**AC servo motor, 100 W, with holding brake**

**Who needs it**
- An automation brand sells small drives to builders of placing, labelling and dispensing machines. It needs a motor for its existing amplifier, made under contract.
- Some axes are vertical and must stay put when power fails.

**Performance**
- 0.318 N m rated at 3000 rpm, 0.955 N m peak, 4500 rpm top speed.
- Amplifier: three-phase, 200 V class, 0.84 A rated, 2.5 A peak.
- With power off, the shaft holds rated torque. The brake supply is 24 V ±10%, 0.3 A at most. The brake doesn't stop moving loads.
- Feedback: 5 V, 2500 lines, index and commutation tracks.
- Shaft load: 78 N radial at 20 mm from the flange and 54 N axial, for 20,000 h at rated speed.

**Fits and room**
- Flange 40 mm square, pilot 30 h7 x 2.5 mm. Two M4 screws sit opposite each other on a 46 mm circle, tightened from behind.
- Shaft 8 h6, 25 mm long, with a 3 x 3 x 14 mm key seated 1.8 mm deep.
- At most 155 mm behind the flange face, and inside the 40 mm square except where the leads leave.
- At most 0.9 kg with leads.
- Leads about 0.3 m long, ending in the amplifier's six-way and twelve-way plugs (4.2 mm pitch).

**Environment**
- 0 to 40 °C, bolted to metal. Insulation class B.
- IP55, except the shaft opening and the plugs.

**Business**
- 30,000 a year. Factory cost at most US$65.
- The maker is an electromechanical contract manufacturer with machining, grinding, press work, moulding, winding, potting and electronics assembly. Its suppliers cover all common casting, forging, extrusion, powder-metal, spring, fastener, gear and coating work.

---

## What the shaft and the heat demand

100 W at 314 rad/s is 0.318 N m. I put the bearing centres 4 and 110 mm behind the flange face. The 78 N load then puts 78 × 24/106 = 18 N on the rear bearing and 96 N on the front one. The axial case is 54 N plus 26 N of bearing preload, 80 N in all.

The 40 mm square leaves room for a 36 mm stator with 2 mm of wall at the flats. With a 21 mm bore and a 36.75 mm stack, rated torque needs a gap shear of 0.318/(2π × 0.0105² × 0.03675) = 12.5 kPa. That is reasonable for strong magnets, but it leaves no room for a poor winding.

## Choices that set the layout

| Question | Chosen | Rejected, and why |
|---|---|---|
| Winding | Coils slid onto a toothed star from outside, then a yoke ring over it | One-piece laminations wound through the bore: fill drops from 73% to perhaps 45%, and copper loss rises from 27 to 44 W |
| Rear bearing | Behind the brake | In the plate before the brake: the span falls to 63 mm and the code disc overhangs by 51 mm, so bearing play grows 1.8 times at the disc, against 1.07 |
| Closing the body | Two long bolts through the three metal seams | Screws at each seam: the stator leaves only the corners free, and the flange screws need two of them |
| Stator frame | Extrusion | Die casting: 1° of draft over 55 mm takes 0.96 mm from a 2 mm wall |
| Brake | Springs apply, coil releases | Permanent-magnet brake: no play, but its release current must stay inside a window that shifts with heat |

Two opposite corners are relieved along the whole body, so a key reaches the M4 screws from behind. The other two corners carry the bolts.

## Torque from a 36 mm stator

Twelve teeth face eight poles. Each coil has 82 turns of 0.224 mm wire, and four in series make a phase of 12.7 Ω. Copper loss is 3 × 0.84² × 12.7 = 27 W cold. Resin carries it from the end turns to the frame.

Bridges of 0.35 mm tie the teeth at the bore. They leak some flux, but they hold the star together for winding. The frame is shrunk on by 0.06 mm. At 70 K warmer, aluminium outgrows steel by 36 × 11×10⁻⁶ × 70 = 0.03 mm, so 0.03 mm of grip remains.

The magnets are bonded to two sintered cores with a 0.3 mm air gap. At 4500 rpm each 1.8 g magnet pulls with 0.0018 × 471² × 0.009 = 3.6 N on about 100 mm² of adhesive, so no sleeve has to take up the gap. Cogging repeats every 15°, so the two rows are staggered by 7.5°.

I estimate 0.33 N m at 0.84 A and 0.97 N m at 2.5 A when warm. Both margins are thin and must be tested. If they fall short, the stack must grow into the 16 mm of length still free.

## A housing that outgrows the shaft

The rear 626 bearing is clamped by a keeper, and the front 608 floats against a wave washer. Shaft and housing differ by 106 × 11×10⁻⁶ × 70 = 0.08 mm when warm. This moves the front bearing and leaves the encoder gap alone. A greased O-ring stops the floating ring from creeping round.

The weakest loaded section is the 7.6 mm undercut at the front bearing's shoulder: 18 N × 103 mm over 43 mm³ gives about 43 N/mm² of bending, plus 11 N/mm² of torsion at peak torque. Together that is 47 N/mm², or 141 with a notch factor of 3, against a fatigue limit of some 280 for C45. The key sees 0.955/0.004 = 239 N on the 1.2 × 11 mm above its seat, or 18 N/mm², against some 100 allowed.

## Holding with the power off

Six springs of 2.72 N/mm, compressed by 4.4 mm, press with 72 N. Two friction faces at 11 mm mean radius hold 2 × 0.35 × 72 × 0.011 = 0.55 N m. Rated torque is held down to a friction of about 0.20.

The disc floats on a square hub pressed on the shaft. Ground spacers set the 0.1 mm release gap. The coil draws 24/96 = 0.25 A. I estimate 150 N of pull cold, and 80 N hot at 21.6 V with the gap worn to 0.15 mm, where the springs still press with 71 N.

## What 30,000 a year does to the pieces

A casting die at some $20,000 costs about $0.67 a piece in its first year. Ten minutes of milling from solid costs several dollars, so the cost limit settles the end pieces as castings.

| Pieces | Material | Process | Demand on the shape |
|---|---|---|---|
| Front bracket, middle plate, brake housing | A380 | Die-cast, turned, painted | Draft; 0.5 mm stock on turned faces |
| Stator frame | 6063-T6 | Extruded, bored | One constant section |
| Star and yoke, 105 sheets each | M270-35A | Stamped, varnish-bonded | Fits held by the die |
| Shaft | C45 | Turned, ground | Undercuts at the ground shoulders |
| Rotor cores, field cup, brake hub | Sintered steel | Pressed, ground | No undercuts along the press |
| Armature, cover plate | DC01 | Stamped, ground, nickel plated | Flat profiles |
| Friction disc | Phenolic friction compound | Hot-pressed, faced, broached | Stock on thickness and square |
| Coil and brake bobbins | PA6 V0 | Moulded | 0.6 mm walls |
| Encoder cap and support | PBT-GF30 | Moulded | Draft toward the parting |
| Encoder hub | 6061-T6 | Turned, milled | Turned from both ends |
| Cap sleeves | Brass C360 | Turned from tube | Plain ends |
| Bearing keeper | S355 | Stamped, tapped | Flat ring |
| Lead plate | Stainless 304 | Stamped | Open slot |
| Tie bolts | 23MnB4 | Cold-headed, hardened | Standard M3 head |
| Grommets | NBR | Moulded | Oversize, to seal when squeezed |
| Cap gasket | NBR | Die-cut | Flat |
| Brake springs | Spring steel | Coiled | Closed ends |
| Brake spacers | 11SMnPb30 | Turned, ends ground | Length sets the gap |
| Ring and encoder boards | FR4 | Etched | Central hole |

Bearings, magnets, O-rings, screws, code disc, sensor chip, plugs and the hot-surface sign are bought.

## Keeping water out where the leads leave

O-rings seal the front bracket and the brake housing. The lead outlet crosses the seam behind the frame and leaves no room for a third ring, so liquid gasket goes there. The cap squeezes a flat gasket from 1.6 to 1.3 mm. Brass sleeves stop the squeeze and carry the screw force past the plastic.

Phase and earth leads share one grommet, brake leads have a second and the encoder cable a third. Resin anchors the phase leads. The earth lead lies in a bow, so it comes taut last.

## Building it from the front

1. Wind the poles, slide them on the star and push it into the warm yoke. Solder the ring board and leads, shrink on the frame, fit the lead grommet and pour the resin.
2. Stand the front bracket on its face. Add wave washer, creep ring, rotor and wound frame.
3. Add the middle plate, then the brake piece by piece, with its hub pressed on in the open.
4. Press on the brake housing with its bearing and fit the tie bolts.
5. Fit the encoder and plug in its cable. Release the brake, hold the rotor with direct current, turn the code hub by its flats until the commutation track switches, then lock its centre screw.
6. Close the cap on its gasket, and stick the hot-surface sign on the brake housing.

For service, two screws free the cap, and a loop of slack lets it come away before the board is unplugged. Reaching the brake means pulling the rear bearing off the shaft.

## Check against the brief

- **Rated and peak torque, speed, current:** to be tested. About 185 V is expected at 4500 rpm and peak torque.
- **Holding torque:** 0.55 N m calculated against 0.318; friction to be tested.
- **Brake supply:** not safely met. At 26.4 V the coil draws 26.4/96 = 0.275 A at 20 °C, but about 0.30 A at 0 °C, right at the limit, so any winding tolerance breaks it. The coil needs more turns of the same wire, which raise the resistance and barely change the pull; whether they fit must be worked out. Release at 21.6 V is the other end to test.
- **Feedback:** lines and tracks met by the chosen disc and chip; accuracy to be tested. Hub play and adhesive film can put the disc 0.04 mm off centre, which reads 0.04/7.95 rad = 0.3° wrong.
- **Shaft loads:** strength met, 141 N/mm² at the notch against some 280. An outward pull of 54 N overcomes the 26 N preload and shifts the shaft by the rear bearing's axial play, so the encoder must be tested under it.
- **Bearing life:** met by calculation. The rear bearing sees 0.56 × 18 + 1.55 × 80 = 134 N, and (2340/134)³ million turns last about 29,600 h at 3000 rpm, against 20,000 h. Grease life to be tested.
- **Flange, pilot, shaft, key:** met. Flange 40 mm square, two 4.3 mm holes on a 46 mm circle, pilot 29.99 × 2.5 mm, shaft 7.995 × 25 mm, key 3 × 3 × 14 mm seated 1.8 mm deep.
- **Length:** met, 139 mm of 155. Only the lead outlets and the lead plate with its screws leave the square, by up to 5.5 mm.
- **Mass:** about 0.75 kg estimated; to be weighed.
- **Leads and plugs:** met, about 0.3 m.
- **Class B at 40 °C:** to be tested. Some 40 W must leave through the flange, and the housing may reach 90 °C. Metal that hot burns at a touch, so the brake housing carries a hot-surface sign. Its draft sets the face back by 16 × tan 0.7° = 0.20 mm at the sign's front edge, so the 0.1 mm film stays inside the square. A guard has no room there, so the fitting instructions, still to be written, must require the machine builder to put one round the motor; the buyer has yet to agree. The heat test must run with such a guard in place.
- **IP55:** to be tested, first at the liquid-gasket seam.
- **Cost:** not costed; all pieces and labour must be priced against US$65 before release. Castings, the extruded frame, sintered parts and outside-wound coils serve it.

Still open: the braked shaft has about 1.7° of play, because disc and armature must slide freely. The buyer must say whether a vertical axis may sink by that much. Release force is thin when hot and worn, so spring and coil tolerances must be added up, and the springs softened if they use up the margin. The brake housing's wall is only about 0.9 mm at its mouth by the relieved corners, and 1 mm beside the tie-bolt heads; the caster must confirm both before the die is cut.

design.py (build123d, millimetres) builds the pieces and their assembly, and ends with product, the parts list, where each made piece names the folder of its shop programs. Its other words: bodies: what moves as one, the first standing still; joins: how the copies of a body hold; joints: a tree, each at 0 in the pose drawn; after: joints that move first; flexible: thin and springy; stops: copies that meet at the end of a range; springs: their two ends; cables: drawn only; order: each copy with the way it comes from, and how far; show: about six seconds of the product at work; stands: false if it is held, hung or bolted down; mounted: what a wall, door or bench holds; part_of: the larger machine; in_place: wound, tied or threaded where it sits; carries: the load of its use; yearly: how many are made in a year; spec: the ratings, loads, sizes and flows of such a product; drives: what moves each axis; tools: tool points with their payload. Part 1 of 2:

FILE: design.py
"""AC servo motor: 40 mm frame, 100 W, 200 V class, with holding brake and incremental encoder.

Pieces are built about the motor's axis: z runs toward the shaft end, x toward the leads, y up."""

from functools import cache
from math import cos, radians, sin, tan

from build123d import *


# ---- Skin
SIDE = 40
CORNER_R = 2.5
RELIEF, RELIEF_R, RELIEF_EDGE_R = 8, 5.5, 1  # two opposite corners make way for the flange screws
BRACKET_L, FRAME_L, PLATE_L, HOUSING_L, GASKET_FITTED, CAP_L = 9, 55, 5.5, 45, 1.3, 23.2
SEAM = 0.25
Z_FRAME = -BRACKET_L
Z_PLATE = Z_FRAME - FRAME_L
Z_HOUSING = Z_PLATE - PLATE_L
Z_GASKET = Z_HOUSING - HOUSING_L
Z_CAP = Z_GASKET - GASKET_FITTED

# ---- Mounting face: pilot 30 h7, two M4 on a 46 circle; shaft 8 h6 with a key to DIN 6885 A
FLANGE_T, LAND, LAND_STEP, EAR_R, EAR_ROOT_R = 5, 1.6, 0.15, 0.8, 0.5
PILOT_D, PILOT_H = 29.99, 2.5
MOUNT_CIRCLE, MOUNT_D, MOUNT_ANGLE = 46, 4.3, 45
SHAFT_D, SHAFT_OUT = 7.995, 25
KEY_W, KEY_L, KEY_DEPTH, KEY_Z = 3, 14, 1.8, 16
BAND_Z, BAND_W, BAND_T = 15, 6.5, 1

# ---- Die castings and screws
STOCK = 0.5  # on faces that are turned
DRAFT_OUT, DRAFT_IN, HOUSING_DRAFT = 1, 3, 0.7
LEAD_IN = 0.3
SWING = 58  # a diameter that clears the corners
PITCH = {2: 0.4, 2.5: 0.45, 3: 0.5}
CLEAR = {2: 2.2, 2.5: 2.7, 3: 3.4}
TIE_CIRCLE, TIE_ANGLE, TIE_M, TIE_L, TIE_THREAD, TIE_GRIP, TIE_HEAD_D = 44, 135, 3, 100, 10, 5, 5.8
Z_TIE = Z_FRAME + TIE_GRIP - TIE_L
SPIGOT_PLAY, CUP_PLAY = 0.04, 0.15
CORD, GLAND_W, GLAND_DEPTH = 1, 1.4, 0.77  # O-rings to ISO 3601

# ---- Inside of the front bracket
FRONT_BEARING = (8, 22, 7, 12.5)  # 608: bore, outside, width, inner ring
FRONT_WALL, SHAFT_HOLE, WAVE_ROOM, WAVE_T = 2, 8.6, 1, 0.3
Z_WAVE = PILOT_H - FRONT_WALL
Z_FRONT_BEARING = Z_WAVE - WAVE_ROOM - FRONT_BEARING[2]
FRONT_SPIGOT_D, FRONT_SPIGOT_L, FRONT_GLAND = 35, 3, 0.6
FRONT_HUB_D, FRONT_HUB_END, FRONT_ROOM_D, FRONT_ROOM_FLOOR = 25.6, -8, 31, -3
FLOAT_PLAY, Z_CREEP, CREEP_DEPTH = 0.01, -2, 0.88  # the outer ring floats; a greased O-ring, squeezed 12%, keeps it from creeping round and drags under 10 N

# ---- Stator: twelve teeth, a star inside a yoke ring
STATOR_D, STATOR_BORE, BRIDGE, TOOTH_W, TEETH = 36, 21, 0.35, 2.4, 12
YOKE_FLAT, YOKE_CORNER_R, TOOTH_TIP, TIP_PLAY = 16.4, 0.8, 16.7, 0.05  # each tooth is keyed in a notch of the yoke
YOKE_SHRINK, FRAME_SHRINK = 0.01, 0.06  # on the diameter, as the carbide dies punch it; 70 K warmer, the frame is still 0.03 tight
SHEET_T, SHEETS = 0.35, 105  # over the bonding varnish; each stack is counted to its height, within half a sheet
STACK = SHEET_T * SHEETS
Z_STACK = -16.8  # front of the stack; the end turns stay 1.85 from the bracket's spigot
Z_STACK_END = Z_STACK - STACK
BOND = 0.03
BOBBIN_WALL, BOBBIN_PLAY, BOBBIN_END_PLAY = 0.6, 0.05, 0.3
BOBBIN_IN, BOBBIN_OUT = STATOR_BORE / 2 + BRIDGE + BOBBIN_PLAY, YOKE_FLAT - BOBBIN_PLAY
BOBBIN_IN_W, BOBBIN_OUT_W, BOBBIN_IN_END, BOBBIN_OUT_END, BOBBIN_NOSE = 5.7, 8.1, 2, 3.2, 1
COIL_IN, COIL_OUT = BOBBIN_IN + BOBBIN_WALL, BOBBIN_OUT - BOBBIN_WALL
COIL_IN_T, COIL_OUT_T, COIL_WIRE, TAPE_T = 0.9, 2.05, 0.266, 0.1  # the wire's largest size over grade 2 enamel, IEC 60317
BLOCK_IN, BLOCK_W, BLOCK_FRONT, BLOCK_END = 9.4, 4.4, 1, 3.1  # the pins' block lies behind the rotor, clear of the winding room
WRAP_TURNS, WRAP_ROOM, SOLDER_TIP = 3, 1.7, 0.6
RING_D, RING_BORE, RING_T, PIN_HOLE, LEAD_HOLE, TAB_PLAY = 34.4, 16, 1, 1, 1.1, 0.1
PIN_D, PIN_KNURL, PIN_SEAT, PIN_DEPTH, PIN_X, PIN_Y = 0.8, 0.88, 0.8, 1.5, 10.5, 1.1
PIN_L = PIN_DEPTH + WRAP_ROOM + RING_T + SOLDER_TIP
LEAD_PAD_R, LEAD_PAD_ANGLE = 13.9, 16
Z_RING = Z_STACK_END - BLOCK_END - WRAP_ROOM
RESIN_CLEAR, RESIN_COVER, RESIN_BORE, LEAD_BED_IN, LEAD_BED_L, LEAD_BED_W = 0.4, 1, 15, 11.5, 5, 11

# ---- Rotor: eight poles in two staggered rows
AIR_GAP, POLES, STAGGER = 0.3, 8, 7.5
CORE_D, CORE_BORE, CORE_L, RIB_W, RIB_H = 16, 10, STACK / 2, 0.6, 0.3
MAGNET_ARC, MAGNET_EDGE = 40, 1.9
PRESS, BEARING_PRESS = 0.02, 0.005
COLLAR_D, WAIST_D, NECK_D, UNDERCUT_W, UNDERCUT_DEPTH = 12, 9.6, 7.8, 1, 0.2

# ---- Inside of the middle plate
PLATE_SPIGOT_L, PLATE_FRONT_ROOM_D, WEB_FRONT, WEB_T, WEB_HOLE = 1.5, 32.4, -1, 3, 11
REAR_SPIGOT_D, REAR_SPIGOT_L, REAR_GLAND, PLATE_REAR_ROOM_D, CUP_SEAT = 36, 7, 3.6, 31.4, 1
BOSS_D, EARTH_AT, EARTH_M, EARTH_L, EARTH_BOSS_END, EARTH_TURN, LUG_T = 5.2, (0, 10), 3, 6, -6.5, -40, 0.6
EARTH_BOW = (13.4, -0.6)
LOCK_WASHER = (6, 3.2, 0.4)  # DIN 6798 A: outside, bore, thickness

# ---- Brake: spring-applied, 24 V
BRAKE_D, BRAKE_CIRCLE, BRAKE_BORE, CUP_L, CUP_BACK = 34, 28.8, 10.4, 20, 3
POLE_D, WINDOW_D = 17.4, 24.4
BRAKE_GAP, ARMATURE_T, ARMATURE_BORE, DISC_T, COVER_T, COVER_BORE = 0.1, 3, 11, 2.6, 1.5, 16.5
SPACER_D, SPACER_L = 3.8, BRAKE_GAP + ARMATURE_T + DISC_T
CUP_ANGLE, CUP_M, CUP_SCREW_L, CUP_NOTCH = 30, 2.5, 25, 5.2
SPACER_ANGLE, SPACER_M, SPACER_SCREW_L, SPACER_NOTCH = 90, 2, 12, 3.9
SPRINGS, SPRING_D, SPRING_WIRE, SPRING_COILS, SPRING_FREE, SPRING_POCKET, SPRING_DEPTH = 6, 3, 0.5, 15, 14.5, 3.2, 10
SPRING_FITTED = SPRING_DEPTH + BRAKE_GAP  # six springs of 2.7 N/mm press with 72 N; the two faces hold 0.55 N m at a friction of 0.35, and the rated torque down to 0.2
DISC_D, LINING_BORE, LINING_H, DISC_MOUTH = 24, 20, 0.2, 0.4
HUB_AF, HUB_R, HUB_L, HUB_BORE, HUB_PLAY = 12, 1.5, 5, 8, 0.1  # the disc floats on the flats as sintered; the braked shaft has 1.3 degrees of play, and 1.7 with the armature's
HUB_NOSE, HUB_TAPER, HUB_LAND = 0.8, 0.45, 0.15
SPOOL_L, POTTING_T = 15.6, 1
TOWER_X, TOWER_W, TOWER_H, TOWER_PLAY, WIRE_SLOT, BRAKE_COIL_WIRE = 10.3, 2.9, 4.2, 0.3, 1, 0.16  # the bobbin's terminal tower passes the cup's back; the wire's largest size over grade 1 enamel, IEC 60317
TERMINAL_Y, TERMINAL_SEAT, TERMINAL_BARB, TERMINAL_L, CRIMP_L, POST_D, POST_L = 1.5, 1.7, 1.78, 3.4, 2, 0.8, 1
CLIP_GROOVE, CLIP_T, CLIP_D = 6, 0.7, 12  # DIN 6799
CLIP_PLAY = 0.25  # the longest sintered hub still leaves the groove open
Z_CUP = Z_HOUSING - REAR_SPIGOT_L + CUP_SEAT
Z_POLE = Z_CUP - CUP_L
Z_ARMATURE = Z_POLE - BRAKE_GAP
Z_DISC = Z_ARMATURE - ARMATURE_T
Z_COVER = Z_DISC - DISC_T
Z_HUB = Z_DISC - 0.6

# ---- Inside of the brake housing
REAR_BEARING = (6, 19, 6, 10.2)  # 626
BRAKE_ROOM_D, BRAKE_ROOM_L, KEEPER_ROOM_D, LIP_T, LIP_D = 35, 35.5, 30, 1.5, 16
MOUTH_D, MOUTH_L, MOUTH_CONE = 36.7, 2.5, 0.8  # the O-ring passes the grommet's notch untouched, and only then meets the cone
Z_REAR_BEARING = Z_GASKET + LIP_T
KEEPER_D, KEEPER_T, KEEPER_NIP, KEEPER_M, KEEPER_SCREW_L, KEEPER_SINK_D = 29, 2, 0.15, 2, 10, 4.7  # the nip outlasts the bearing's width tolerance
END_FLOOR = -HOUSING_L + LIP_T + REAR_BEARING[2] - KEEPER_NIP
END_CIRCLE, POCKET_R, POCKET_W, POCKET_L, POCKET_FLOOR = 24, 13.2, 3.6, 6.6, -HOUSING_L + 3

# ---- Encoder
TAIL_L, TAIL_M, TAIL_SCREW_L = 3.5, 2.5, 8
SLEEVE_D, CODE_SEAT_D, CODE_SEAT, CODE_SEAT_T, CODE_HUB_L = 9, 14, 4.3, 1.3, 6.8
PHASING_AF, PHASING_L = 6, 1.6  # a tubular key of 8 reaches these flats through the board, and the screw's key goes through it
CODE_D, CODE_BORE, CODE_T, TRACK_R = 18, 8, 0.7, 7.95
SUPPORT_H, SUPPORT_WALL, SUPPORT_BOSS_D, SUPPORT_ANGLE, BOARD_M, BOARD_SCREW_L = 5.5, 1.5, 4.6, 60, 2, 10
PEG_D, PEG_HOLE, PEG_L, PEG_ANGLES = 1.5, 1.6, 1.2, (90, 210)
BOARD_D, BOARD_T, BOARD_HOLE = 29, 1.2, 8.6
PEG_R = (BOARD_D - SUPPORT_WALL) / 2
SENSOR_W, SENSOR_T = 4, 0.9
WAYS, SOCKET_R, SOCKET_ANGLE = 12, 8.6, 120
SOCKET, SOCKET_WALL, LATCH, PLUG_GRIP = (3, 14, 4.4), 0.5, (1.5, 4.5), 1.4  # Molex Pico-Clasp, upright, 1 mm pitch
Z_BOARD = Z_GASKET - SUPPORT_H

# ---- Cap and gasket
CAP_INSET, CAP_DRAFT, CAP_WALL, CAP_CORNER_R, CAP_EDGE_R, CAP_END_R = 0.6, 2, 1.8, 3, 2.4, 1.5
CAP_CIRCLE, CAP_ANGLE, CAP_M, CAP_SCREW_L = 36, 120, 3, 28  # a length of DIN 7985
NOTCH_W, NOTCH_DEPTH, NOTCH_LIP_R = 7.4, 2.9, 0.5
SEAL_WASHER, CAP_RIB = (7, 3.2, 0.5), 1.1  # coated washers seal the screws, ribs press the gasket round the tie bolts
CAP_BOSS_D, CAP_HOLE, STOP_D, STOP_BORE, STOP_SEAT_D, STOP_SEAT = 6.4, 4.3, 4.2, 3.2, 4.4, 0.4  # brass sleeves take the screws' force and limit the gasket's squeeze
STOP_L = CAP_L - NOTCH_DEPTH + GASKET_FITTED + STOP_SEAT
GASKET_T, GASKET_BORE = 1.6, 30.4
HOUSING_INSET = (HOUSING_L + STOCK) * tan(radians(HOUSING_DRAFT))

# ---- Hot-surface sign, on the upper face of the brake housing, where the draft makes room for it inside the square
SIGN_R, SIGN_BAND, SIGN_FILM, Z_SIGN = 8, 0.8, 0.05, Z_HOUSING - HOUSING_L / 2

# ---- Leads
Z_CABLE, CABLE_D, CABLE_HOLE = -127, 6, 7.5
CAP_SIDE = SIDE / 2 - CAP_INSET - (Z_CAP - Z_CABLE) * tan(radians(CAP_DRAFT))
WIRE_D, WIRE_Y, Z_FRONT_WIRES, Z_REAR_WIRES = 1.6, 2.2, -60.6, -63.2
OUTLET_W, OUTLET_NECK_W, OUTLET_H, OUTLET_DEPTH, OUTLET_SHOULDER_R = 9, 7.4, 5.5, 2, 1.8
Z_OUTLET_FRONT, Z_OUTLET_NECK, Z_OUTLET_REAR = -58.2, -59, Z_PLATE + WEB_FRONT
LEAD_PLATE_T, LEAD_PLATE_R, LEAD_PLATE_M, LEAD_SCREW_L, LEAD_SCREW_Y = 1, 11, 2, 5, 6.5
Z_LEAD_PLATE, Z_LEAD_SCREW = -60, Z_PLATE - PLATE_L / 2
BRAKE_WIRE_D, BRAKE_WIRE_Y, Z_BRAKE_WIRES, BRAKE_SLOT_W, BRAKE_SLOT_L, BRAKE_OUTLET_H = 1.3, 1.2, -70.3, 3, 5.8, 3.6
BRAKE_SHANK, BRAKE_SLOT_DEPTH, BRAKE_LIP, BRAKE_LIP_L = 5.1, 6, 0.6, 1  # the lip snaps behind the plate's wall
OUTLET_SQUEEZE, GROMMET_SQUEEZE = 0.3, 0.15  # a side; it closes the rubber on the wires too
SHEATH_D, BUNDLE_D, BUNDLE_TWIST = 8, 5, 35
JACKET_END, CORE_WIRE_D, LUG_L, BARREL_D = 12, 0.6, 8, 2.4
LOOP_R, Z_LOOP = 8, -132  # a turn of slack lets the cap come off far enough to pull the board's plug
PLUG_PITCH, PLUG_BODY, PLUG_NOSE, PLUG_H = 4.2, 10, 9.6, 9.6  # Mini-Fit receptacles

AXIS_Z = SIDE / 2
MOTOR = Location(Plane(origin=(0, 0, AXIS_Z), x_dir=(0, 1, 0), z_dir=(1, 0, 0)))
FLIP = Rot(180, 0, 0)
UP, DOWN = (Align.CENTER, Align.CENTER, Align.MIN), (Align.CENTER, Align.CENTER, Align.MAX)


def polar(radius, angle):
    return radius * cos(radians(angle)), radius * sin(radians(angle))


def circle_of(diameter, count, angle=0):
    return [polar(diameter / 2, angle + k * 360 / count) for k in range(count)]


MOUNTS = circle_of(MOUNT_CIRCLE, 2, MOUNT_ANGLE)
TIES = circle_of(TIE_CIRCLE, 2, TIE_ANGLE)
CAP_SCREWS = circle_of(CAP_CIRCLE, 2, CAP_ANGLE)
CUP_SCREWS = circle_of(BRAKE_CIRCLE, 3, CUP_ANGLE)
SPACERS = circle_of(BRAKE_CIRCLE, 3, SPACER_ANGLE)
SPRING_SEATS = circle_of(BRAKE_CIRCLE, SPRINGS)
KEEPER_SCREWS = circle_of(END_CIRCLE, 3)
BOARD_SCREWS = circle_of(END_CIRCLE, 3, SUPPORT_ANGLE)
PEGS = [polar(PEG_R, a) for a in PEG_ANGLES]
TOOTH_ANGLES = [k * 360 / TEETH for k in range(TEETH)]
PINS = [(Rot(0, 0, a) * Pos(PIN_X, side * PIN_Y)).position for a in TOOTH_ANGLES for side in (-1, 1)]
PHASE_SIDES = {"U": 1, "V": 0, "W": -1}
LEAD_PADS = {phase: polar(LEAD_PAD_R, side * LEAD_PAD_ANGLE) for phase, side in PHASE_SIDES.items()}

# Blind tapped holes: depth of the thread, and of the drill's full diameter
TIE_TAP, CUP_TAP, LEAD_TAP, SPACER_TAP, TAIL_TAP, CAP_TAP, BOARD_TAP = (5.8, 6.6), (5.8, 6.6), (4.7, 5.4), (5.6, 6.4), (5.5, 6.5), (6.8, 7.6), (4, 4.7)


def outline(z=0, inset=0, relieved=True, corner_r=CORNER_R, edge_r=RELIEF_EDGE_R):
    """The body's cross-section, set in from the 40 mm square."""
    half = SIDE / 2 - inset
    with BuildSketch(Plane.XY.offset(z)) as section:
        RectangleRounded(2 * half, 2 * half, corner_r)
        if relieved:
            with Locations((half, half), (-half, -half)):
                RectangleRounded(2 * RELIEF, 2 * RELIEF, RELIEF_R, mode=Mode.SUBTRACT)
            fillet([v for v in section.vertices() if v.X * v.Y > 0 and abs(abs(v.X + v.Y) - 2 * half + RELIEF) < 1e-4], edge_r)
    return section.sketch


def half_section(*points):
    """Points (diameter, z) of a piece or a cut that is revolved about z."""
    with BuildSketch(Plane.XZ) as section:
        with BuildLine():
            Polyline([(d / 2, z) for d, z in points], close=True)
        make_face()
    return section.sketch


def discs(z, diameter, places=((0, 0),)):
    with BuildSketch(Plane.XY.offset(z)) as section:
        with Locations(*places):
            Circle(diameter / 2)
    return section.sketch


def tapped(size, depths):
    """A blind tapped hole that runs down from z = 0, with its drill point."""
    thread, drill = depths
    core = size - PITCH[size]
    with BuildPart() as hole:
        revolve(half_section((0, 1), (size, 1), (size, -thread), (core, -thread), (core, -drill), (0, -drill - core / 2 / tan(radians(70)))), Axis.Z)
    return hole.part


def spigot_path(diameter, root, length, gland):
    """A spigot that points to -z, from its root to its end, with an O-ring gland and a lead-in."""
    d, floor = diameter - SPIGOT_PLAY, diameter - 2 * GLAND_DEPTH
    return [(d, root), (d, root - gland), (floor, root - gland), (floor, root - gland - GLAND_W), (d, root - gland - GLAND_W), (d, root - length + LEAD_IN), (d - 2 * LEAD_IN, root - length)]


# ---------------------------------------------------------------- housing
def ear_blends():
    """The reliefs blend into the back of the flange's two ears."""
    with BuildPart() as blends:
        extrude(discs(-FLANGE_T, SWING), 1)
        extrude(outline(-LAND), -(BRACKET_L - LAND), taper=DRAFT_OUT)
        fillet(blends.edges().filter_by_position(Axis.Z, -FLANGE_T - 0.01, -FLANGE_T + 0.01).filter_by(lambda e: e.length < SWING), EAR_ROOT_R)
        extrude(outline(-LAND, EAR_R, relieved=False), -(BRACKET_L - LAND), taper=DRAFT_IN, mode=Mode.INTERSECT)
    return blends.part


@cache
def front_bracket_casting():
    with BuildPart() as casting:
        extrude(outline(-LAND, relieved=False), -(FLANGE_T - LAND), taper=DRAFT_OUT)
        fillet(casting.edges().group_by(Axis.Z)[0], EAR_R)
        extrude(outline(-LAND), -(BRACKET_L + STOCK - LAND), taper=DRAFT_OUT)
        add(ear_blends())
        extrude(outline(-LAND, LAND_STEP, relieved=False), LAND + STOCK, taper=DRAFT_IN)
        extrude(discs(STOCK, PILOT_D + 3 * STOCK), PILOT_H, taper=DRAFT_IN)
        fillet(casting.edges().filter_by_position(Axis.Z, STOCK - 0.01, STOCK + 0.01).sort_by(SortBy.LENGTH)[-1], 0.8)
        extrude(discs(Z_FRAME - STOCK, FRONT_SPIGOT_D + 3 * STOCK), -FRONT_SPIGOT_L, taper=DRAFT_IN)
        mouth = Z_FRAME - FRONT_SPIGOT_L - STOCK
        extrude(discs(mouth, FRONT_ROOM_D), FRONT_ROOM_FLOOR - mouth, taper=DRAFT_IN, mode=Mode.SUBTRACT)
        extrude(discs(FRONT_ROOM_FLOOR, FRONT_HUB_D + 0.6), FRONT_HUB_END - FRONT_ROOM_FLOOR, taper=DRAFT_IN)
        fillet(casting.edges().filter_by(GeomType.CIRCLE).filter_by_position(Axis.Z, FRONT_ROOM_FLOOR - 0.01, FRONT_ROOM_FLOOR + 0.01), 0.8)
        extrude(discs(FRONT_HUB_END, FRONT_BEARING[1] - STOCK), Z_WAVE - STOCK - FRONT_HUB_END, taper=DRAFT_IN, mode=Mode.SUBTRACT)
        fillet(casting.edges().filter_by(GeomType.CIRCLE).filter_by_position(Axis.Z, Z_WAVE - STOCK - 0.01, Z_WAVE - STOCK + 0.01), 0.8)
        extrude(discs(Z_FRAME - STOCK, TIE_M - PITCH[TIE_M], TIES), TIE_TAP[1], taper=DRAFT_IN, mode=Mode.SUBTRACT)
    return casting.part


def make_front_bracket():
    seat, gland, end = FRONT_BEARING[1] + FLOAT_PLAY, FRONT_BEARING[1] + 2 * CREEP_DEPTH, Z_FRAME - FRONT_SPIGOT_L
    with BuildPart() as bracket:
        add(front_bracket_casting())
        # flange face and pilot
        revolve(half_section((0, PILOT_H), (PILOT_D - 2 * LEAD_IN, PILOT_H), (PILOT_D, PILOT_H - LEAD_IN), (PILOT_D, 0), (SWING, 0), (SWING, 5), (0, 5)), Axis.Z, mode=Mode.SUBTRACT)
        # seam face and spigot
        revolve(half_section((SWING, Z_FRAME), *spigot_path(FRONT_SPIGOT_D, Z_FRAME, FRONT_SPIGOT_L, FRONT_GLAND), (0, end), (0, end - 2), (SWING, end - 2)), Axis.Z, mode=Mode.SUBTRACT)
        # bearing seat and shaft hole
        revolve(half_section((0, FRONT_HUB_END), (seat + 2 * LEAD_IN, FRONT_HUB_END), (seat, FRONT_HUB_END + LEAD_IN), (seat, Z_CREEP - GLAND_W), (gland, Z_CREEP - GLAND_W),
                             (gland, Z_CREEP), (seat, Z_CREEP), (seat, Z_WAVE), (SHAFT_HOLE, Z_WAVE), (SHAFT_HOLE, 5), (0, 5)), Axis.Z, mode=Mode.SUBTRACT)
        extrude(discs(0, MOUNT_D, MOUNTS), -FLANGE_T, mode=Mode.SUBTRACT)
        with Locations(*[Pos(x, y, Z_FRAME) * FLIP for x, y in TIES]):
            add(tapped(TIE_M, TIE_TAP), mode=Mode.SUBTRACT)
    return bracket.part


def make_stator_frame():
    shoulder = Z_STACK - Z_FRAME
    with BuildPart() as frame:
        extrude(outline(), -FRAME_L)
        chamfer(frame.edges().group_by(Axis.Z)[0] + frame.edges().group_by(Axis.Z)[-1], SEAM)
        revolve(half_section((0, 0), (FRONT_SPIGOT_D + 2 * LEAD_IN, 0), (FRONT_SPIGOT_D, -0.5), (FRONT_SPIGOT_D, shoulder), (STATOR_D, shoulder),
                             (STATOR_D, -FRAME_L + LEAD_IN), (STATOR_D + 2 * LEAD_IN, -FRAME_L), (0, -FRAME_L)), Axis.Z, mode=Mode.SUBTRACT)
        extrude(discs(0, CLEAR[TIE_M], TIES), -FRAME_L, mode=Mode.SUBTRACT)
        with Locations((SIDE / 2, 0, Z_OUTLET_FRONT - Z_FRAME)):
            Box(SIDE / 4, OUTLET_W, SIDE / 4, align=DOWN, mode=Mode.SUBTRACT)
    return frame.part


def cast_boss(diameter, height, root=0.6):
    """It hangs from z = 0, with draft and a fillet at its root."""
    with BuildPart() as boss:
        Cylinder(diameter / 2 + root + 0.4, 1, align=UP)
        extrude(discs(0, diameter + 0.4), -height, taper=DRAFT_IN)
        fillet(boss.edges().filter_by_position(Axis.Z, -0.01, 0.01).sort_by(SortBy.LENGTH)[0], root)
    return boss.part


@cache
def middle_plate_casting():
    web_rear, mouth, cup_face = WEB_FRONT - WEB_T, -PLATE_L - REAR_SPIGOT_L - STOCK, Z_CUP - Z_PLATE
    with BuildPart() as casting:
        extrude(outline(STOCK), -(PLATE_L + 2 * STOCK), taper=DRAFT_OUT)
        extrude(discs(STOCK, STATOR_D + 3 * STOCK), PLATE_SPIGOT_L, taper=DRAFT_IN)
        extrude(discs(-PLATE_L - STOCK, REAR_SPIGOT_D + 3 * STOCK), -REAR_SPIGOT_L, taper=DRAFT_IN)
        extrude(discs(PLATE_SPIGOT_L + STOCK, PLATE_FRONT_ROOM_D), WEB_FRONT - PLATE_SPIGOT_L - STOCK, taper=2 * DRAFT_IN, mode=Mode.SUBTRACT)
        extrude(discs(mouth, PLATE_REAR_ROOM_D), web_rear - mouth, taper=DRAFT_IN, mode=Mode.SUBTRACT)
        fillet([e for z in (WEB_FRONT, web_rear) for e in casting.edges().filter_by(GeomType.CIRCLE).filter_by_position(Axis.Z, z - 0.01, z + 0.01)], 0.8)
        with Locations(*[(x, y, web_rear) for x, y in CUP_SCREWS]):
            add(cast_boss(BOSS_D, web_rear - cup_face + STOCK))
        with Locations((*EARTH_AT, web_rear)):
            add(cast_boss(BOSS_D + 0.4, web_rear - EARTH_BOSS_END))
        extrude(discs(web_rear, WEB_HOLE), WEB_T, taper=2 * DRAFT_IN, mode=Mode.SUBTRACT)
    return casting.part


def side_plane(z):
    """The face that the leads leave, at station z: its x is the motor's y, its y the motor's z."""
    return Plane(origin=(SIDE / 2, 0, z), x_dir=(0, 1, 0), z_dir=(1, 0, 0))


def make_middle_plate():
    front, end, seat, cup_face = STATOR_D - SPIGOT_PLAY, -PLATE_L - REAR_SPIGOT_L, BRAKE_D + CUP_PLAY, Z_CUP - Z_PLATE
    with BuildPart() as plate:
        add(middle_plate_casting())
        # toward the stator: seam face and spigot
        revolve(half_section((0, PLATE_SPIGOT_L), (front - 2 * LEAD_IN, PLATE_SPIGOT_L), (front, PLATE_SPIGOT_L - LEAD_IN), (front, 0), (SWING, 0), (SWING, 4), (0, 4)), Axis.Z, mode=Mode.SUBTRACT)
        # toward the brake: seam face, spigot, and the seat of the field cup
        revolve(half_section((SWING, -PLATE_L), *spigot_path(REAR_SPIGOT_D, -PLATE_L, REAR_SPIGOT_L, REAR_GLAND), (seat + LEAD_IN, end), (seat, end + LEAD_IN),
                             (seat, cup_face), (0, cup_face), (0, end - 2), (SWING, end - 2)), Axis.Z, mode=Mode.SUBTRACT)
        extrude(discs(0, CLEAR[TIE_M], TIES), -PLATE_L, mode=Mode.SUBTRACT)
        extrude(discs(WEB_FRONT, EARTH_M, [EARTH_AT]), EARTH_BOSS_END - WEB_FRONT, mode=Mode.SUBTRACT)
        with Locations(*[Pos(x, y, cup_face) * FLIP for x, y in CUP_SCREWS]):
            add(tapped(CUP_M, CUP_TAP), mode=Mode.SUBTRACT)
        # ways of the motor leads and the brake leads
        with Locations((SIDE / 2, 0, WEB_FRONT)):
            Box(SIDE / 2, OUTLET_W, SIDE / 4, align=UP, mode=Mode.SUBTRACT)
        with BuildSketch(side_plane(Z_BRAKE_WIRES - Z_PLATE)):
            SlotOverall(BRAKE_SLOT_L, BRAKE_SLOT_W)
        extrude(amount=-BRAKE_SLOT_DEPTH, mode=Mode.SUBTRACT)
        with Locations(*[Location(side_plane(Z_LEAD_SCREW - Z_PLATE)) * Pos(side * LEAD_SCREW_Y, 0) for side in (-1, 1)]):
            add(tapped(LEAD_PLATE_M, LEAD_TAP), mode=Mode.SUBTRACT)
    return plate.part


@cache
def brake_housing_casting():
    tie_seat = Z_TIE - Z_HOUSING
    with BuildPart() as casting:
        extrude(outline(STOCK), -(HOUSING_L + 2 * STOCK), taper=HOUSING_DRAFT)
        extrude(discs(STOCK, REAR_SPIGOT_D - STOCK), -REAR_SPIGOT_L, taper=DRAFT_IN, mode=Mode.SUBTRACT)
        extrude(discs(STOCK - REAR_SPIGOT_L, BRAKE_ROOM_D - STOCK), REAR_SPIGOT_L - BRAKE_ROOM_L, taper=1.6, mode=Mode.SUBTRACT)
        extrude(discs(STOCK - BRAKE_ROOM_L, KEEPER_ROOM_D - STOCK), END_FLOOR + BRAKE_ROOM_L, taper=2 * DRAFT_IN, mode=Mode.SUBTRACT)
        extrude(discs(END_FLOOR + STOCK, REAR_BEARING[1] - STOCK), -HOUSING_L + LIP_T - END_FLOOR, taper=DRAFT_IN, mode=Mode.SUBTRACT)
        extrude(discs(-HOUSING_L + LIP_T + STOCK, LIP_D - STOCK), -(LIP_T + 2 * STOCK), taper=2 * DRAFT_IN, mode=Mode.SUBTRACT)
        # pockets keep the end wall even
        with BuildSketch(Plane.XY.offset(STOCK - BRAKE_ROOM_L)) as pockets:
            with PolarLocations(POCKET_R, 6, 30):
                SlotOverall(POCKET_L, POCKET_W, rotation=90)
        extrude(pockets.sketch, POCKET_FLOOR + BRAKE_ROOM_L - STOCK, taper=DRAFT_IN + 1, mode=Mode.SUBTRACT)
        extrude(discs(-HOUSING_L - STOCK, TIE_HEAD_D - 0.2, TIES), tie_seat + HOUSING_L, taper=DRAFT_IN, mode=Mode.SUBTRACT)
    return casting.part


def make_brake_housing():
    seat, lip, spigot = REAR_BEARING[1], -HOUSING_L + LIP_T, -REAR_SPIGOT_L - 0.5
    with BuildPart() as housing:
        add(brake_housing_casting())
        # seam face, register, room of the brake and bearing seat
        revolve(half_section((SWING, 2), (SWING, 0), (MOUTH_D + LEAD_IN, 0), (MOUTH_D, -LEAD_IN), (MOUTH_D, -MOUTH_L), (REAR_SPIGOT_D, -MOUTH_L - MOUTH_CONE),
                             (REAR_SPIGOT_D, spigot), (BRAKE_ROOM_D, spigot - 0.5), (BRAKE_ROOM_D, -BRAKE_ROOM_L),
                             (KEEPER_ROOM_D, -BRAKE_ROOM_L), (KEEPER_ROOM_D, END_FLOOR), (seat + 2 * LEAD_IN, END_FLOOR), (seat, END_FLOOR - LEAD_IN), (seat, lip), (LIP_D, lip),
                             (LIP_D, -HOUSING_L), (SWING, -HOUSING_L), (SWING, -HOUSING_L - 2), (0, -HOUSING_L - 2), (0, 2)), Axis.Z, mode=Mode.SUBTRACT)
        extrude(discs(0, CLEAR[TIE_M], TIES), -HOUSING_L, mode=Mode.SUBTRACT)
        extrude(discs(Z_TIE - Z_HOUSING, TIE_HEAD_D, TIES), -HOUSING_L, mode=Mode.SUBTRACT)
        extrude(discs(-HOUSING_L, STOP_SEAT_D, CAP_SCREWS), STOP_SEAT, mode=Mode.SUBTRACT)
        extrude(discs(-HOUSING_L, PEG_HOLE, PEGS), PEG_L + 0.3, mode=Mode.SUBTRACT)
        with Locations(*[Pos(x, y, -HOUSING_L) * FLIP for x, y in CAP_SCREWS]):
            add(tapped(CAP_M, CAP_TAP), mode=Mode.SUBTRACT)
        with Locations(*[Pos(x, y, -HOUSING_L) * FLIP for x, y in BOARD_SCREWS]):
            add(tapped(BOARD_M, BOARD_TAP), mode=Mode.SUBTRACT)
        with Locations(*[Pos(x, y, -HOUSING_L) * FLIP for x, y in KEEPER_SCREWS]):
            CounterSinkHole(CLEAR[KEEPER_M] / 2, KEEPER_SINK_D / 2, END_FLOOR + HOUSING_L, 90)
        with Locations((SIDE / 2, 0, Z_BRAKE_WIRES - Z_HOUSING - BRAKE_SLOT_W / 2)):
            Box(SIDE / 4, BRAKE_SLOT_L, SIDE / 4, align=UP, mode=Mode.SUBTRACT)
    return housing.part


def screw_bays(z, width, screws=CAP_SCREWS):
    """Slots that run from the screws out through the upper and the lower face."""
    with BuildSketch(Plane.XY.offset(z)) as bays:
        for x, y in screws:
            SlotCenterPoint((x, 1.5 * y), (x, y), width)
    return bays.sketch


@cache
def cap_skin(wall=0):
    with BuildPart() as skin:
        extrude(outline(0, CAP_INSET + wall, corner_r=CAP_CORNER_R - wall / 2, edge_r=CAP_EDGE_R - wall / 4), -(CAP_L - wall), taper=CAP_DRAFT)
        fillet(skin.edges().group_by(Axis.Z)[0], CAP_END_R - wall / 4)
    return skin.part


@cache
def cap_room():
    """The hollow of the cap, which leaves two bosses, the floors of their notches and a rib round each tie bolt."""
    with BuildPart() as ribs:
        extrude(screw_bays(-CAP_L, TIE_HEAD_D + 2 * CAP_RIB + 0.4, TIES), CAP_L, taper=0.5)
        extrude(discs(0, TIE_HEAD_D, TIES), -CAP_L, taper=0.5, mode=Mode.SUBTRACT)
    with BuildPart() as room:
        add(cap_skin(CAP_WALL))
        add(ribs.part, mode=Mode.SUBTRACT)
        extrude(screw_bays(-CAP_L, CAP_BOSS_D + 0.4), CAP_L, taper=0.5, mode=Mode.SUBTRACT)
        extrude(screw_bays(-CAP_L, NOTCH_W + 2 * CAP_WALL), NOTCH_DEPTH + CAP_WALL, taper=CAP_DRAFT, mode=Mode.SUBTRACT)
    return room.part


def cap_notches():
    """The screw heads lie in these; their lips are rounded."""
    with BuildPart() as notches:
        extrude(discs(-CAP_L, 2 * SWING), -1)
        extrude(screw_bays(-CAP_L, NOTCH_W), NOTCH_DEPTH, taper=CAP_DRAFT)
        fillet(notches.edges().filter_by_position(Axis.Z, -CAP_L - 0.01, -CAP_L + 0.01).filter_by(lambda e: e.length < SWING), NOTCH_LIP_R)
    return notches.part


def sleeve_bores():
    seat = -CAP_L + NOTCH_DEPTH
    with BuildPart() as bores:
        extrude(discs(seat, CAP_HOLE, CAP_SCREWS), -seat, taper=-0.5)
    return bores.part


def make_encoder_cap():
    with BuildPart() as cap:
        add(cap_skin())
        add(cap_room(), mode=Mode.SUBTRACT)
        add(cap_notches(), mode=Mode.SUBTRACT)
        add(sleeve_bores(), mode=Mode.SUBTRACT)
        with BuildSketch(side_plane(Z_CABLE - Z_CAP)):
            Circle(CABLE_HOLE / 2)
        extrude(amount=-4, mode=Mode.SUBTRACT)
    return cap.part


def make_cap_sleeve():
    with BuildPart() as sleeve:
        revolve(half_section((STOP_BORE, 0), (STOP_D, 0), (STOP_D, STOP_L), (STOP_BORE, STOP_L)), Axis.Z)
    return sleeve.part


def sign_triangle(radius):
    with BuildSketch() as section:
        Polygon(*[polar(radius, a) for a in (90, 210, 330)], align=None)
    return section.sketch


def make_hot_sign():
    """The black ground of the sign, which shows as its border and its symbol."""
    with BuildPart() as sign:
        extrude(sign_triangle(SIGN_R), SIGN_FILM)
    return sign.part


def make_sign_face():
    """The yellow face leaves the symbol open: three waves over a hot surface."""
    wave = [(0.3 * sin(radians(a)), a / 120 - 1.4) for a in range(0, 361, 30)]
    with BuildPart() as face:
        with BuildSketch():
            add(sign_triangle(SIGN_R - 2 * SIGN_BAND))
            with Locations((0, -2.2)):
                Rectangle(6, 0.5, mode=Mode.SUBTRACT)
            for x in (-1.5, 0, 1.5):
                Polygon(*[(x + 0.25 + dx, y) for dx, y in wave], *[(x - 0.25 + dx, y) for dx, y in reversed(wave)], align=None, mode=Mode.SUBTRACT)
        extrude(amount=SIGN_FILM)
    return face.part


def make_cap_gasket():
    with BuildPart() as gasket:
        extrude(outline(0, HOUSING_INSET - 0.15), GASKET_T)
        with BuildSketch():
            Circle(GASKET_BORE / 2)
            with PolarLocations(CAP_CIRCLE / 2 - STOP_D / 2, 2, CAP_ANGLE):
                SlotCenterToCenter(STOP_D, STOP_SEAT_D)
        extrude(amount=GASKET_T, mode=Mode.SUBTRACT)
    return gasket.part


# ---------------------------------------------------------------- stator
def teeth(tip, width):
    root = STATOR_BORE / 2
    with BuildSketch() as section:
        with PolarLocations((root + tip) / 2, TEETH):
            Rectangle(tip - root, width)
    return section.sketch


def make_star_lamination():
    with BuildPart() as star:
        with BuildSketch():
            Circle(STATOR_BORE / 2 + BRIDGE)
            add(teeth(TOOTH_TIP + YOKE_SHRINK / 2, TOOTH_W))
            Circle(STATOR_BORE / 2, mode=Mode.SUBTRACT)
        extrude(amount=SHEET_T)
    return star.part


def make_yoke_lamination():
    with BuildSketch() as bore:
        RegularPolygon(YOKE_FLAT, TEETH, major_radius=False, rotation=180 / TEETH)
        fillet(bore.vertices(), YOKE_CORNER_R)
        add(teeth(TOOTH_TIP, TOOTH_W + TIP_PLAY))
    with BuildPart() as yoke:
        with BuildSketch():
            Circle((STATOR_D + FRAME_SHRINK) / 2)
            add(bore.sketch, mode=Mode.SUBTRACT)
        extrude(amount=SHEET_T)
    return yoke.part


def round_tooth(x, grow):
    """The outline round one tooth at radius x, grown outward from its play."""
    with BuildSketch(Plane.YZ.offset(x)) as section:
        size = TOOTH_W + 2 * (BOBBIN_PLAY + grow), STACK + 2 * (BOBBIN_END_PLAY + grow)
        RectangleRounded(*size, grow) if grow else Rectangle(*size)
    return section.sketch


PIN_PAIR = [(PIN_X, -PIN_Y), (PIN_X, PIN_Y)]
Z_MIDDLE, Z_BLOCK = Z_STACK - STACK / 2, -STACK / 2 - BLOCK_END


@cache
def make_coil_bobbin():
    """z = 0 is the middle of the stack; the tooth points along +x. The outer flange's nose leads the star into the yoke, and its rear end carries the ring board."""
    front, rear = STACK / 2 + BOBBIN_OUT_END, Z_RING - Z_MIDDLE
    with BuildPart() as bobbin:
        extrude(round_tooth(BOBBIN_IN, BOBBIN_WALL), BOBBIN_OUT - BOBBIN_IN)
        with BuildSketch(Plane.YZ.offset(BOBBIN_IN)):
            RectangleRounded(BOBBIN_IN_W, STACK + 2 * BOBBIN_IN_END, 1.5)
        extrude(amount=BOBBIN_WALL)
        with BuildSketch(Plane.YZ.offset(BOBBIN_OUT)), Locations((0, (front + rear) / 2)):
            RectangleRounded(BOBBIN_OUT_W, front - rear, 0.8)
        extrude(amount=-BOBBIN_WALL)
        with BuildSketch(Plane.XZ):
            Polygon((BOBBIN_OUT, front - BOBBIN_NOSE), (BOBBIN_OUT, front), (BOBBIN_OUT - LEAD_IN, front), align=None)
        extrude(amount=BOBBIN_OUT_W, both=True, mode=Mode.SUBTRACT)
        with Locations(((BLOCK_IN + COIL_IN) / 2, 0, Z_BLOCK)):
            Box(COIL_IN - BLOCK_IN, BLOCK_W, BLOCK_END - BLOCK_FRONT, align=UP)
        extrude(round_tooth(BOBBIN_IN, 0), BOBBIN_OUT - BOBBIN_IN, mode=Mode.SUBTRACT)
        extrude(discs(Z_BLOCK, PIN_SEAT, PIN_PAIR), PIN_DEPTH, mode=Mode.SUBTRACT)
    return bobbin.part


def winding(grow=0):
    with BuildPart() as body:
        loft([round_tooth(COIL_IN, BOBBIN_WALL + COIL_IN_T + grow), round_tooth(COIL_OUT, BOBBIN_WALL + COIL_OUT_T + grow)], ruled=True)
        extrude(round_tooth(COIL_IN, BOBBIN_WALL), COIL_OUT - COIL_IN, mode=Mode.SUBTRACT)
    return body.part


@cache
def make_stator_coil():
    """82 turns of 0.224 wire fill 73% of their room; four coils make a phase of 12.7 ohms. Warm, the motor gives 0.33 N m at 0.84 A and 0.97 N m at 2.5 A, and takes 185 V for that at 4500 rpm."""
    rise, over = COIL_IN + 0.2, Z_BLOCK - 0.2
    with BuildPart() as coil:
        add(winding())
        # each end is wrapped round its pin and soldered
        for x, y in PIN_PAIR:
            with BuildLine() as end:
                FilletPolyline((rise, y, -STACK / 2 - BLOCK_FRONT), (rise, y, over), (x, y, over), radius=0.3)
            with BuildSketch(Plane(end.line @ 0, z_dir=end.line % 0)):
                Circle(COIL_WIRE / 2)
            sweep(path=end.line)
        extrude(discs(Z_BLOCK, PIN_D + 2 * COIL_WIRE, PIN_PAIR), -WRAP_TURNS * COIL_WIRE)
        extrude(discs(Z_BLOCK, PIN_D, PIN_PAIR), -WRAP_TURNS * COIL_WIRE, mode=Mode.SUBTRACT)
    return coil.part


@cache
def make_coil_tape():
    """Two layers of film from flange to flange bind the turns, and part them from the next phase, the yoke and the bracket."""
    with BuildPart() as tape:
        add(winding(TAPE_T))
        add(make_stator_coil(), mode=Mode.SUBTRACT)
    return tape.part


def make_coil_pin():
    with BuildPart() as pin:
        Cylinder(PIN_D / 2, PIN_L, align=DOWN)
        Cylinder(PIN_KNURL / 2, PIN_DEPTH, align=DOWN)  # the knurl is drawn plain
    return pin.part


def ring_outline():
    """The tab enters the frame's outlet notch, and so clocks the stator."""
    with BuildSketch() as section:
        Circle(RING_D / 2)
        Rectangle(SIDE / 2 - OUTLET_DEPTH - TAB_PLAY, OUTLET_W - 2 * TAB_PLAY, align=(Align.MIN, Align.CENTER))
        fillet(section.vertices().filter_by_position(Axis.X, 0, RING_D / 2), 0.5)
        Circle(RING_BORE / 2, mode=Mode.SUBTRACT)
    return section.sketch


def make_ring_board():
    with BuildPart() as board:
        with BuildSketch():
            add(ring_outline())
            with Locations(*PINS):
                Circle(PIN_HOLE / 2, mode=Mode.SUBTRACT)
            with Locations(*LEAD_PADS.values()):
                Circle(LEAD_HOLE / 2, mode=Mode.SUBTRACT)
        extrude(amount=RING_T)
    return board.part


def bedded_lead(phase):
    """A phase lead's way from the grommet to its pad."""
    mouth = (SIDE / 2 - OUTLET_DEPTH, PHASE_SIDES[phase] * WIRE_Y, Z_FRONT_WIRES)
    return Edge.make_tangent_arc(mouth, (-1, 0, 0), (*LEAD_PADS[phase], Z_RING - RING_T - WIRE_D / 2 + 0.1))


@cache
def wound_pole():
    with BuildPart() as pole:
        add(make_coil_bobbin())
        extrude(round_tooth(BOBBIN_IN, 0), BOBBIN_OUT - BOBBIN_IN)
        add(winding(TAPE_T))
        add(make_stator_coil())
        extrude(discs(Z_BLOCK + PIN_DEPTH, PIN_D, PIN_PAIR), -PIN_L)
    return pole.part


# One vacuum pour makes both ends and fills the slots between them
def make_front_encapsulation():
    """Resin buries the end turns 1.45 deep, and leads their heat to the frame."""
    face = Z_FRAME - FRONT_SPIGOT_L - RESIN_CLEAR
    with BuildPart() as resin:
        revolve(half_section((STATOR_BORE, Z_STACK), (FRONT_SPIGOT_D, Z_STACK), (FRONT_SPIGOT_D, face), (STATOR_BORE, face)), Axis.Z)
        with Locations((0, 0, Z_MIDDLE)), PolarLocations(0, TEETH):
            add(wound_pole(), mode=Mode.SUBTRACT)
    return resin.part


def make_rear_encapsulation():
    """Resin buries end turns, pins and ring board, and anchors the phase leads from their joints to the grommet."""
    step, face, bed = Z_STACK_END - BLOCK_FRONT, Z_RING - RING_T - SOLDER_TIP - RESIN_COVER, Z_PLATE + PLATE_SPIGOT_L + RESIN_CLEAR
    with BuildPart() as resin:
        revolve(half_section((STATOR_BORE, Z_STACK_END), (STATOR_D, Z_STACK_END), (STATOR_D, face), (RESIN_BORE, face), (RESIN_BORE, step), (STATOR_BORE, step)), Axis.Z)
        with BuildSketch(Plane.XY.offset(bed)), Locations((LEAD_BED_IN, 0)):
            Rectangle(LEAD_BED_L, LEAD_BED_W, align=(Align.MIN, Align.CENTER))
            Rectangle(SIDE / 2 - OUTLET_DEPTH - LEAD_BED_IN, OUTLET_W, align=(Align.MIN, Align.CENTER))
        extrude(amount=Z_OUTLET_FRONT - bed)
        with Locations((0, 0, Z_MIDDLE)), PolarLocations(0, TEETH):
            add(wound_pole(), mode=Mode.SUBTRACT)
        extrude(Pos(0, 0, Z_RING) * ring_outline(), -RING_T, mode=Mode.SUBTRACT)
        for phase in PHASE_SIDES:
            path = bedded_lead(phase)
            with BuildSketch(Plane(path @ 0, z_dir=path % 0)):
                Circle(WIRE_D / 2)
            sweep(path=path, mode=Mode.SUBTRACT)
    return resin.part


# ---------------------------------------------------------------- rotor
Z_COLLAR = Z_FRONT_BEARING
Z_CLIP = Z_HUB - HUB_L - CLIP_PLAY
Z_TAIL = Z_REAR_BEARING + REAR_BEARING[2]
Z_SHAFT_END = Z_REAR_BEARING - TAIL_L
# Ground seats: diameter, front end, rear end
OUTPUT = (SHAFT_D, SHAFT_OUT, 0)
FRONT_SEAT = (FRONT_BEARING[0] + BEARING_PRESS, 0, Z_COLLAR + UNDERCUT_W)
CORE_SEAT = (CORE_BORE + PRESS, Z_STACK - UNDERCUT_W, Z_STACK_END)
HUB_SEAT = (HUB_BORE + PRESS, Z_HUB - UNDERCUT_W, Z_CLIP)
REAR_SEAT = (REAR_BEARING[0] + BEARING_PRESS, Z_TAIL - UNDERCUT_W, Z_REAR_BEARING + 0.5)
TAIL = (REAR_BEARING[0] - 0.02, Z_REAR_BEARING + 0.5, Z_SHAFT_END)
SHAFT_CHAMFER, CENTRE_D, TAIL_CENTRE_D = 0.5, 2.5, 3.4  # 60 degree centres; the tail's lies outside its thread


def undercut(seat, front):
    d = round(seat[0]) - 2 * UNDERCUT_DEPTH
    return [(d, front), (d, front - UNDERCUT_W)]


def make_shaft():
    ends = lambda seat: [(seat[0], seat[1]), (seat[0], seat[2])]
    groove = Z_CLIP - CLIP_T - 0.05
    with BuildPart() as shaft:
        revolve(half_section(
            (0, SHAFT_OUT - CENTRE_D / 2 / tan(radians(30))), (CENTRE_D, SHAFT_OUT), (SHAFT_D - 2 * SHAFT_CHAMFER, SHAFT_OUT), (SHAFT_D, SHAFT_OUT - SHAFT_CHAMFER), (SHAFT_D, 0),
            *ends(FRONT_SEAT), *undercut(FRONT_SEAT, FRONT_SEAT[2]), (COLLAR_D, Z_COLLAR), (COLLAR_D, Z_STACK),
            *undercut(CORE_SEAT, Z_STACK), *ends(CORE_SEAT), (WAIST_D, CORE_SEAT[2] - 0.8), (WAIST_D, Z_HUB),
            *undercut(HUB_SEAT, Z_HUB), *ends(HUB_SEAT), (CLIP_GROOVE, Z_CLIP), (CLIP_GROOVE, groove), (NECK_D, groove), (NECK_D, Z_TAIL),
            *undercut(REAR_SEAT, Z_TAIL), *ends(REAR_SEAT), (TAIL[0], TAIL[1]), (TAIL[0], Z_SHAFT_END + LEAD_IN), (TAIL[0] - 2 * LEAD_IN, Z_SHAFT_END),
            (TAIL_CENTRE_D, Z_SHAFT_END), (0, Z_SHAFT_END + TAIL_CENTRE_D / 2 / tan(radians(30)))), Axis.Z)
        with Locations(Pos(0, 0, Z_SHAFT_END) * FLIP):
            add(tapped(TAIL_M, TAIL_TAP), mode=Mode.SUBTRACT)
        with BuildSketch(Plane.XZ.offset(SHAFT_D / 2 - KEY_DEPTH)):
            with Locations((0, KEY_Z)):
                SlotOverall(KEY_L, KEY_W, rotation=90)
        extrude(amount=KEY_W, mode=Mode.SUBTRACT)
    return shaft.part


def make_key():
    with BuildPart() as key:
        with BuildSketch(Plane.XZ):
            SlotOverall(KEY_L - 0.1, KEY_W + 0.01, rotation=90)
        extrude(amount=KEY_W)
    return key.part


def make_key_band():
    """Shipping band round shaft and key, with its inner edge rolled."""
    top = SHAFT_D / 2 - KEY_DEPTH + KEY_W

    def girth(z, grow):
        with BuildSketch(Plane.XY.offset(z)) as section:
            with BuildLine():
                right = polar(SHAFT_D / 2, -28)
                ThreePointArc(right, (0, SHAFT_D / 2), (-right[0], right[1]))
                Polyline(right, (KEY_W / 2, -top), (-KEY_W / 2, -top), (-right[0], right[1]))
            make_face()
            if grow:
                offset(amount=grow)
        return section.sketch

    with BuildPart() as band:
        extrude(girth(0, BAND_T + 0.1), BAND_W)
        chamfer(band.edges().group_by(Axis.Z)[-1], BAND_T / 2)
        extrude(girth(0, BAND_T + 0.5), 1.5)
        extrude(girth(0, -0.1), BAND_W, mode=Mode.SUBTRACT)
    return band.part


def core_section():
    with BuildSketch() as section:
        Circle(CORE_D / 2)
        with PolarLocations(CORE_D / 2, POLES, 180 / POLES):
            Rectangle(2 * RIB_H, RIB_W)
    return section.sketch


def bush_bore(diameter, length):
    """A bore from z = 0 down, with a lead-in at each end."""
    mouth = diameter + 2 * LEAD_IN
    return half_section((0, 0), (mouth, 0), (diameter, -LEAD_IN), (diameter, -length + LEAD_IN), (mouth, -length), (0, -length))


def make_rotor_core():
    with BuildPart() as core:
        extrude(core_section(), -CORE_L)
        revolve(bush_bore(CORE_BORE, CORE_L), Axis.Z, mode=Mode.SUBTRACT)
    return core.part

def make_magnet():
    inner, half = CORE_D / 2 + BOND, MAGNET_ARC / 2
    with BuildPart() as magnet:
        with BuildSketch():
            with BuildLine():
                bed = CenterArc((0, 0), inner, -half, MAGNET_ARC)
                crown = ThreePointArc(polar(inner + MAGNET_EDGE, -half), (STATOR_BORE / 2 - AIR_GAP, 0), polar(inner + MAGNET_EDGE, half))
                Line(bed @ 0, crown @ 0)
                Line(bed @ 1, crown @ 1)
            make_face()
        extrude(amount=CORE_L - 0.1, dir=(0, 0, -1))
    return magnet.part


def ball_race(size):
    """Pitch radius and ball radius of a bearing."""
    bore, outside, *_ = size
    return (bore + outside) / 4, 0.14 * (outside - bore)


def make_inner_ring(size):
    bore, _, width, ring = size
    pitch, ball = ball_race(size)
    with BuildPart() as inner:
        revolve(half_section((bore, 0), (ring, 0), (ring, width), (bore, width)), Axis.Z)
        with Locations((0, 0, width / 2)):
            Torus(pitch, ball + 0.02, mode=Mode.SUBTRACT)
    return inner.part


def make_outer_ring(size):
    """With its two shields and seven balls."""
    _, outside, width, ring = size
    pitch, ball = ball_race(size)
    land, gap = 4 * pitch - ring, ring + 0.3
    with BuildPart() as outer:
        revolve(half_section((land, 0), (outside, 0), (outside, width), (land, width), (land, width - 0.3), (gap, width - 0.3), (gap, width - 0.6), (land, width - 0.6),
                             (land, 0.6), (gap, 0.6), (gap, 0.3), (land, 0.3)), Axis.Z)
        with Locations((0, 0, width / 2)), PolarLocations(pitch, 7):
            Sphere(ball)
    return outer.part


def make_wave_washer():
    """Three waves, which press on the outer ring only."""
    rise = (WAVE_ROOM - WAVE_T) / 2 + 0.15
    rim = lambda d: Edge.make_spline([Vector(*polar(d / 2, a), WAVE_ROOM / 2 - WAVE_T / 2 + rise * cos(radians(3 * a))) for a in range(0, 360, 10)], periodic=True)
    with BuildPart() as washer:
        add(Solid.extrude(Face.make_surface_from_curves(rim(FRONT_BEARING[1] - 4.4), rim(FRONT_BEARING[1] - 0.6)), (0, 0, WAVE_T)))
    return washer.part


def make_bearing_keeper():
    with BuildPart() as keeper:
        with BuildSketch():
            Circle(KEEPER_D / 2)
            Circle(LIP_D / 2, mode=Mode.SUBTRACT)
            with Locations(*KEEPER_SCREWS):
                Circle(KEEPER_M / 2, mode=Mode.SUBTRACT)
        extrude(amount=KEEPER_T)
    return keeper.part


# ---------------------------------------------------------------- brake
TERMINALS = [(TOWER_X, side * TERMINAL_Y) for side in (-1, 1)]


def tower_section(z=0, play=0):
    with BuildSketch(Plane.XY.offset(z)) as section:
        with Locations((TOWER_X, 0)):
            SlotCenterToCenter(2 * TERMINAL_Y, TOWER_W + play, rotation=90)
    return section.sketch


def cup_section(stock=0):
    """z = 0 is the back; the poles look to -z."""
    pole = -CUP_L - stock
    return half_section((BRAKE_BORE, 0), (BRAKE_D - 3 * LEAD_IN, 0), (BRAKE_D - LEAD_IN, -LEAD_IN), (BRAKE_D, -LEAD_IN), (BRAKE_D, pole), (WINDOW_D, pole),
                        (WINDOW_D, -CUP_BACK), (POLE_D, -CUP_BACK), (POLE_D, pole), (BRAKE_BORE, pole))


def make_field_cup():
    with BuildPart() as cup:
        revolve(cup_section(), Axis.Z)
        extrude(discs(0, CLEAR[CUP_M], CUP_SCREWS), -CUP_L, mode=Mode.SUBTRACT)
        extrude(tower_section(0, TOWER_PLAY), -CUP_BACK, mode=Mode.SUBTRACT)
        extrude(discs(-CUP_L, SPRING_POCKET, SPRING_SEATS), SPRING_DEPTH, mode=Mode.SUBTRACT)
        with Locations(*[Pos(x, y, -CUP_L) * FLIP for x, y in SPACERS]):
            add(tapped(SPACER_M, SPACER_TAP), mode=Mode.SUBTRACT)
    return cup.part


SPOOL_BORE, SPOOL_D, BRAKE_COIL_D = POLE_D + 0.2, WINDOW_D - 0.2, WINDOW_D - 0.4
SPOOL_BARREL = SPOOL_BORE + 0.3 + 2 * BOBBIN_WALL


def terminal_sockets():
    """Two sockets, each with a slot that lets a coil end through the flange."""
    with BuildPart() as sockets:
        extrude(discs(0, TERMINAL_SEAT, TERMINALS), TOWER_H)
        with Locations(*[(x, y, -BOBBIN_WALL) for x, y in TERMINALS]):
            Box(SPOOL_D / 2 - TOWER_X, WIRE_SLOT, TOWER_H + BOBBIN_WALL, align=(Align.MIN, Align.CENTER, Align.MIN))
    return sockets.part


def make_brake_bobbin():
    with BuildPart() as spool:
        revolve(half_section((SPOOL_BORE, 0), (SPOOL_D, 0), (SPOOL_D, -BOBBIN_WALL), (SPOOL_BARREL, -BOBBIN_WALL), (SPOOL_BARREL, -SPOOL_L + BOBBIN_WALL),
                             (SPOOL_D, -SPOOL_L + BOBBIN_WALL), (SPOOL_D, -SPOOL_L), (SPOOL_BORE + 0.3, -SPOOL_L)), Axis.Z)
        extrude(tower_section(), TOWER_H)
        add(terminal_sockets(), mode=Mode.SUBTRACT)
    return spool.part


def make_brake_coil():
    """1270 turns of 0.14 wire, 96 ohms. It pulls 150 N; hot, at 21.6 V and with the gap worn to 0.15, still 80 N."""
    with BuildPart() as coil:
        revolve(half_section((SPOOL_BARREL, -BOBBIN_WALL), (BRAKE_COIL_D, -BOBBIN_WALL), (BRAKE_COIL_D, -SPOOL_L + BOBBIN_WALL), (SPOOL_BARREL, -SPOOL_L + BOBBIN_WALL)), Axis.Z)
        # each end is wrapped round its terminal's post in two layers, and soldered
        extrude(discs(0, BRAKE_COIL_WIRE, [(x + POST_D / 2 + BRAKE_COIL_WIRE, y) for x, y in TERMINALS]), -BOBBIN_WALL)
        extrude(discs(0, POST_D + 4 * BRAKE_COIL_WIRE, TERMINALS), POST_L - 0.1)
        extrude(discs(0, POST_D, TERMINALS), POST_L, mode=Mode.SUBTRACT)
    return coil.part


def make_brake_terminal():
    """It is crimped on its lead and pressed into the tower."""
    floor = TERMINAL_L - CRIMP_L
    with BuildPart() as terminal:
        revolve(half_section((0, 0), (POST_D, 0), (POST_D, POST_L), (TERMINAL_BARB, POST_L), (TERMINAL_BARB, TERMINAL_L),  # the barbs are drawn plain
                             (BRAKE_WIRE_D, TERMINAL_L), (BRAKE_WIRE_D, floor), (0, floor)), Axis.Z)
    return terminal.part


def make_terminal_potting():
    """It locks the tower in the cup, and the terminals and leads in the tower."""
    with BuildPart() as potting:
        extrude(tower_section(0, TOWER_PLAY), CUP_BACK)
        extrude(tower_section(), TOWER_H)
        add(make_brake_bobbin(), mode=Mode.SUBTRACT)
        extrude(discs(0, TERMINAL_BARB, TERMINALS), TERMINAL_L, mode=Mode.SUBTRACT)
        extrude(discs(0, BRAKE_WIRE_D, TERMINALS), TOWER_H, mode=Mode.SUBTRACT)
    return potting.part
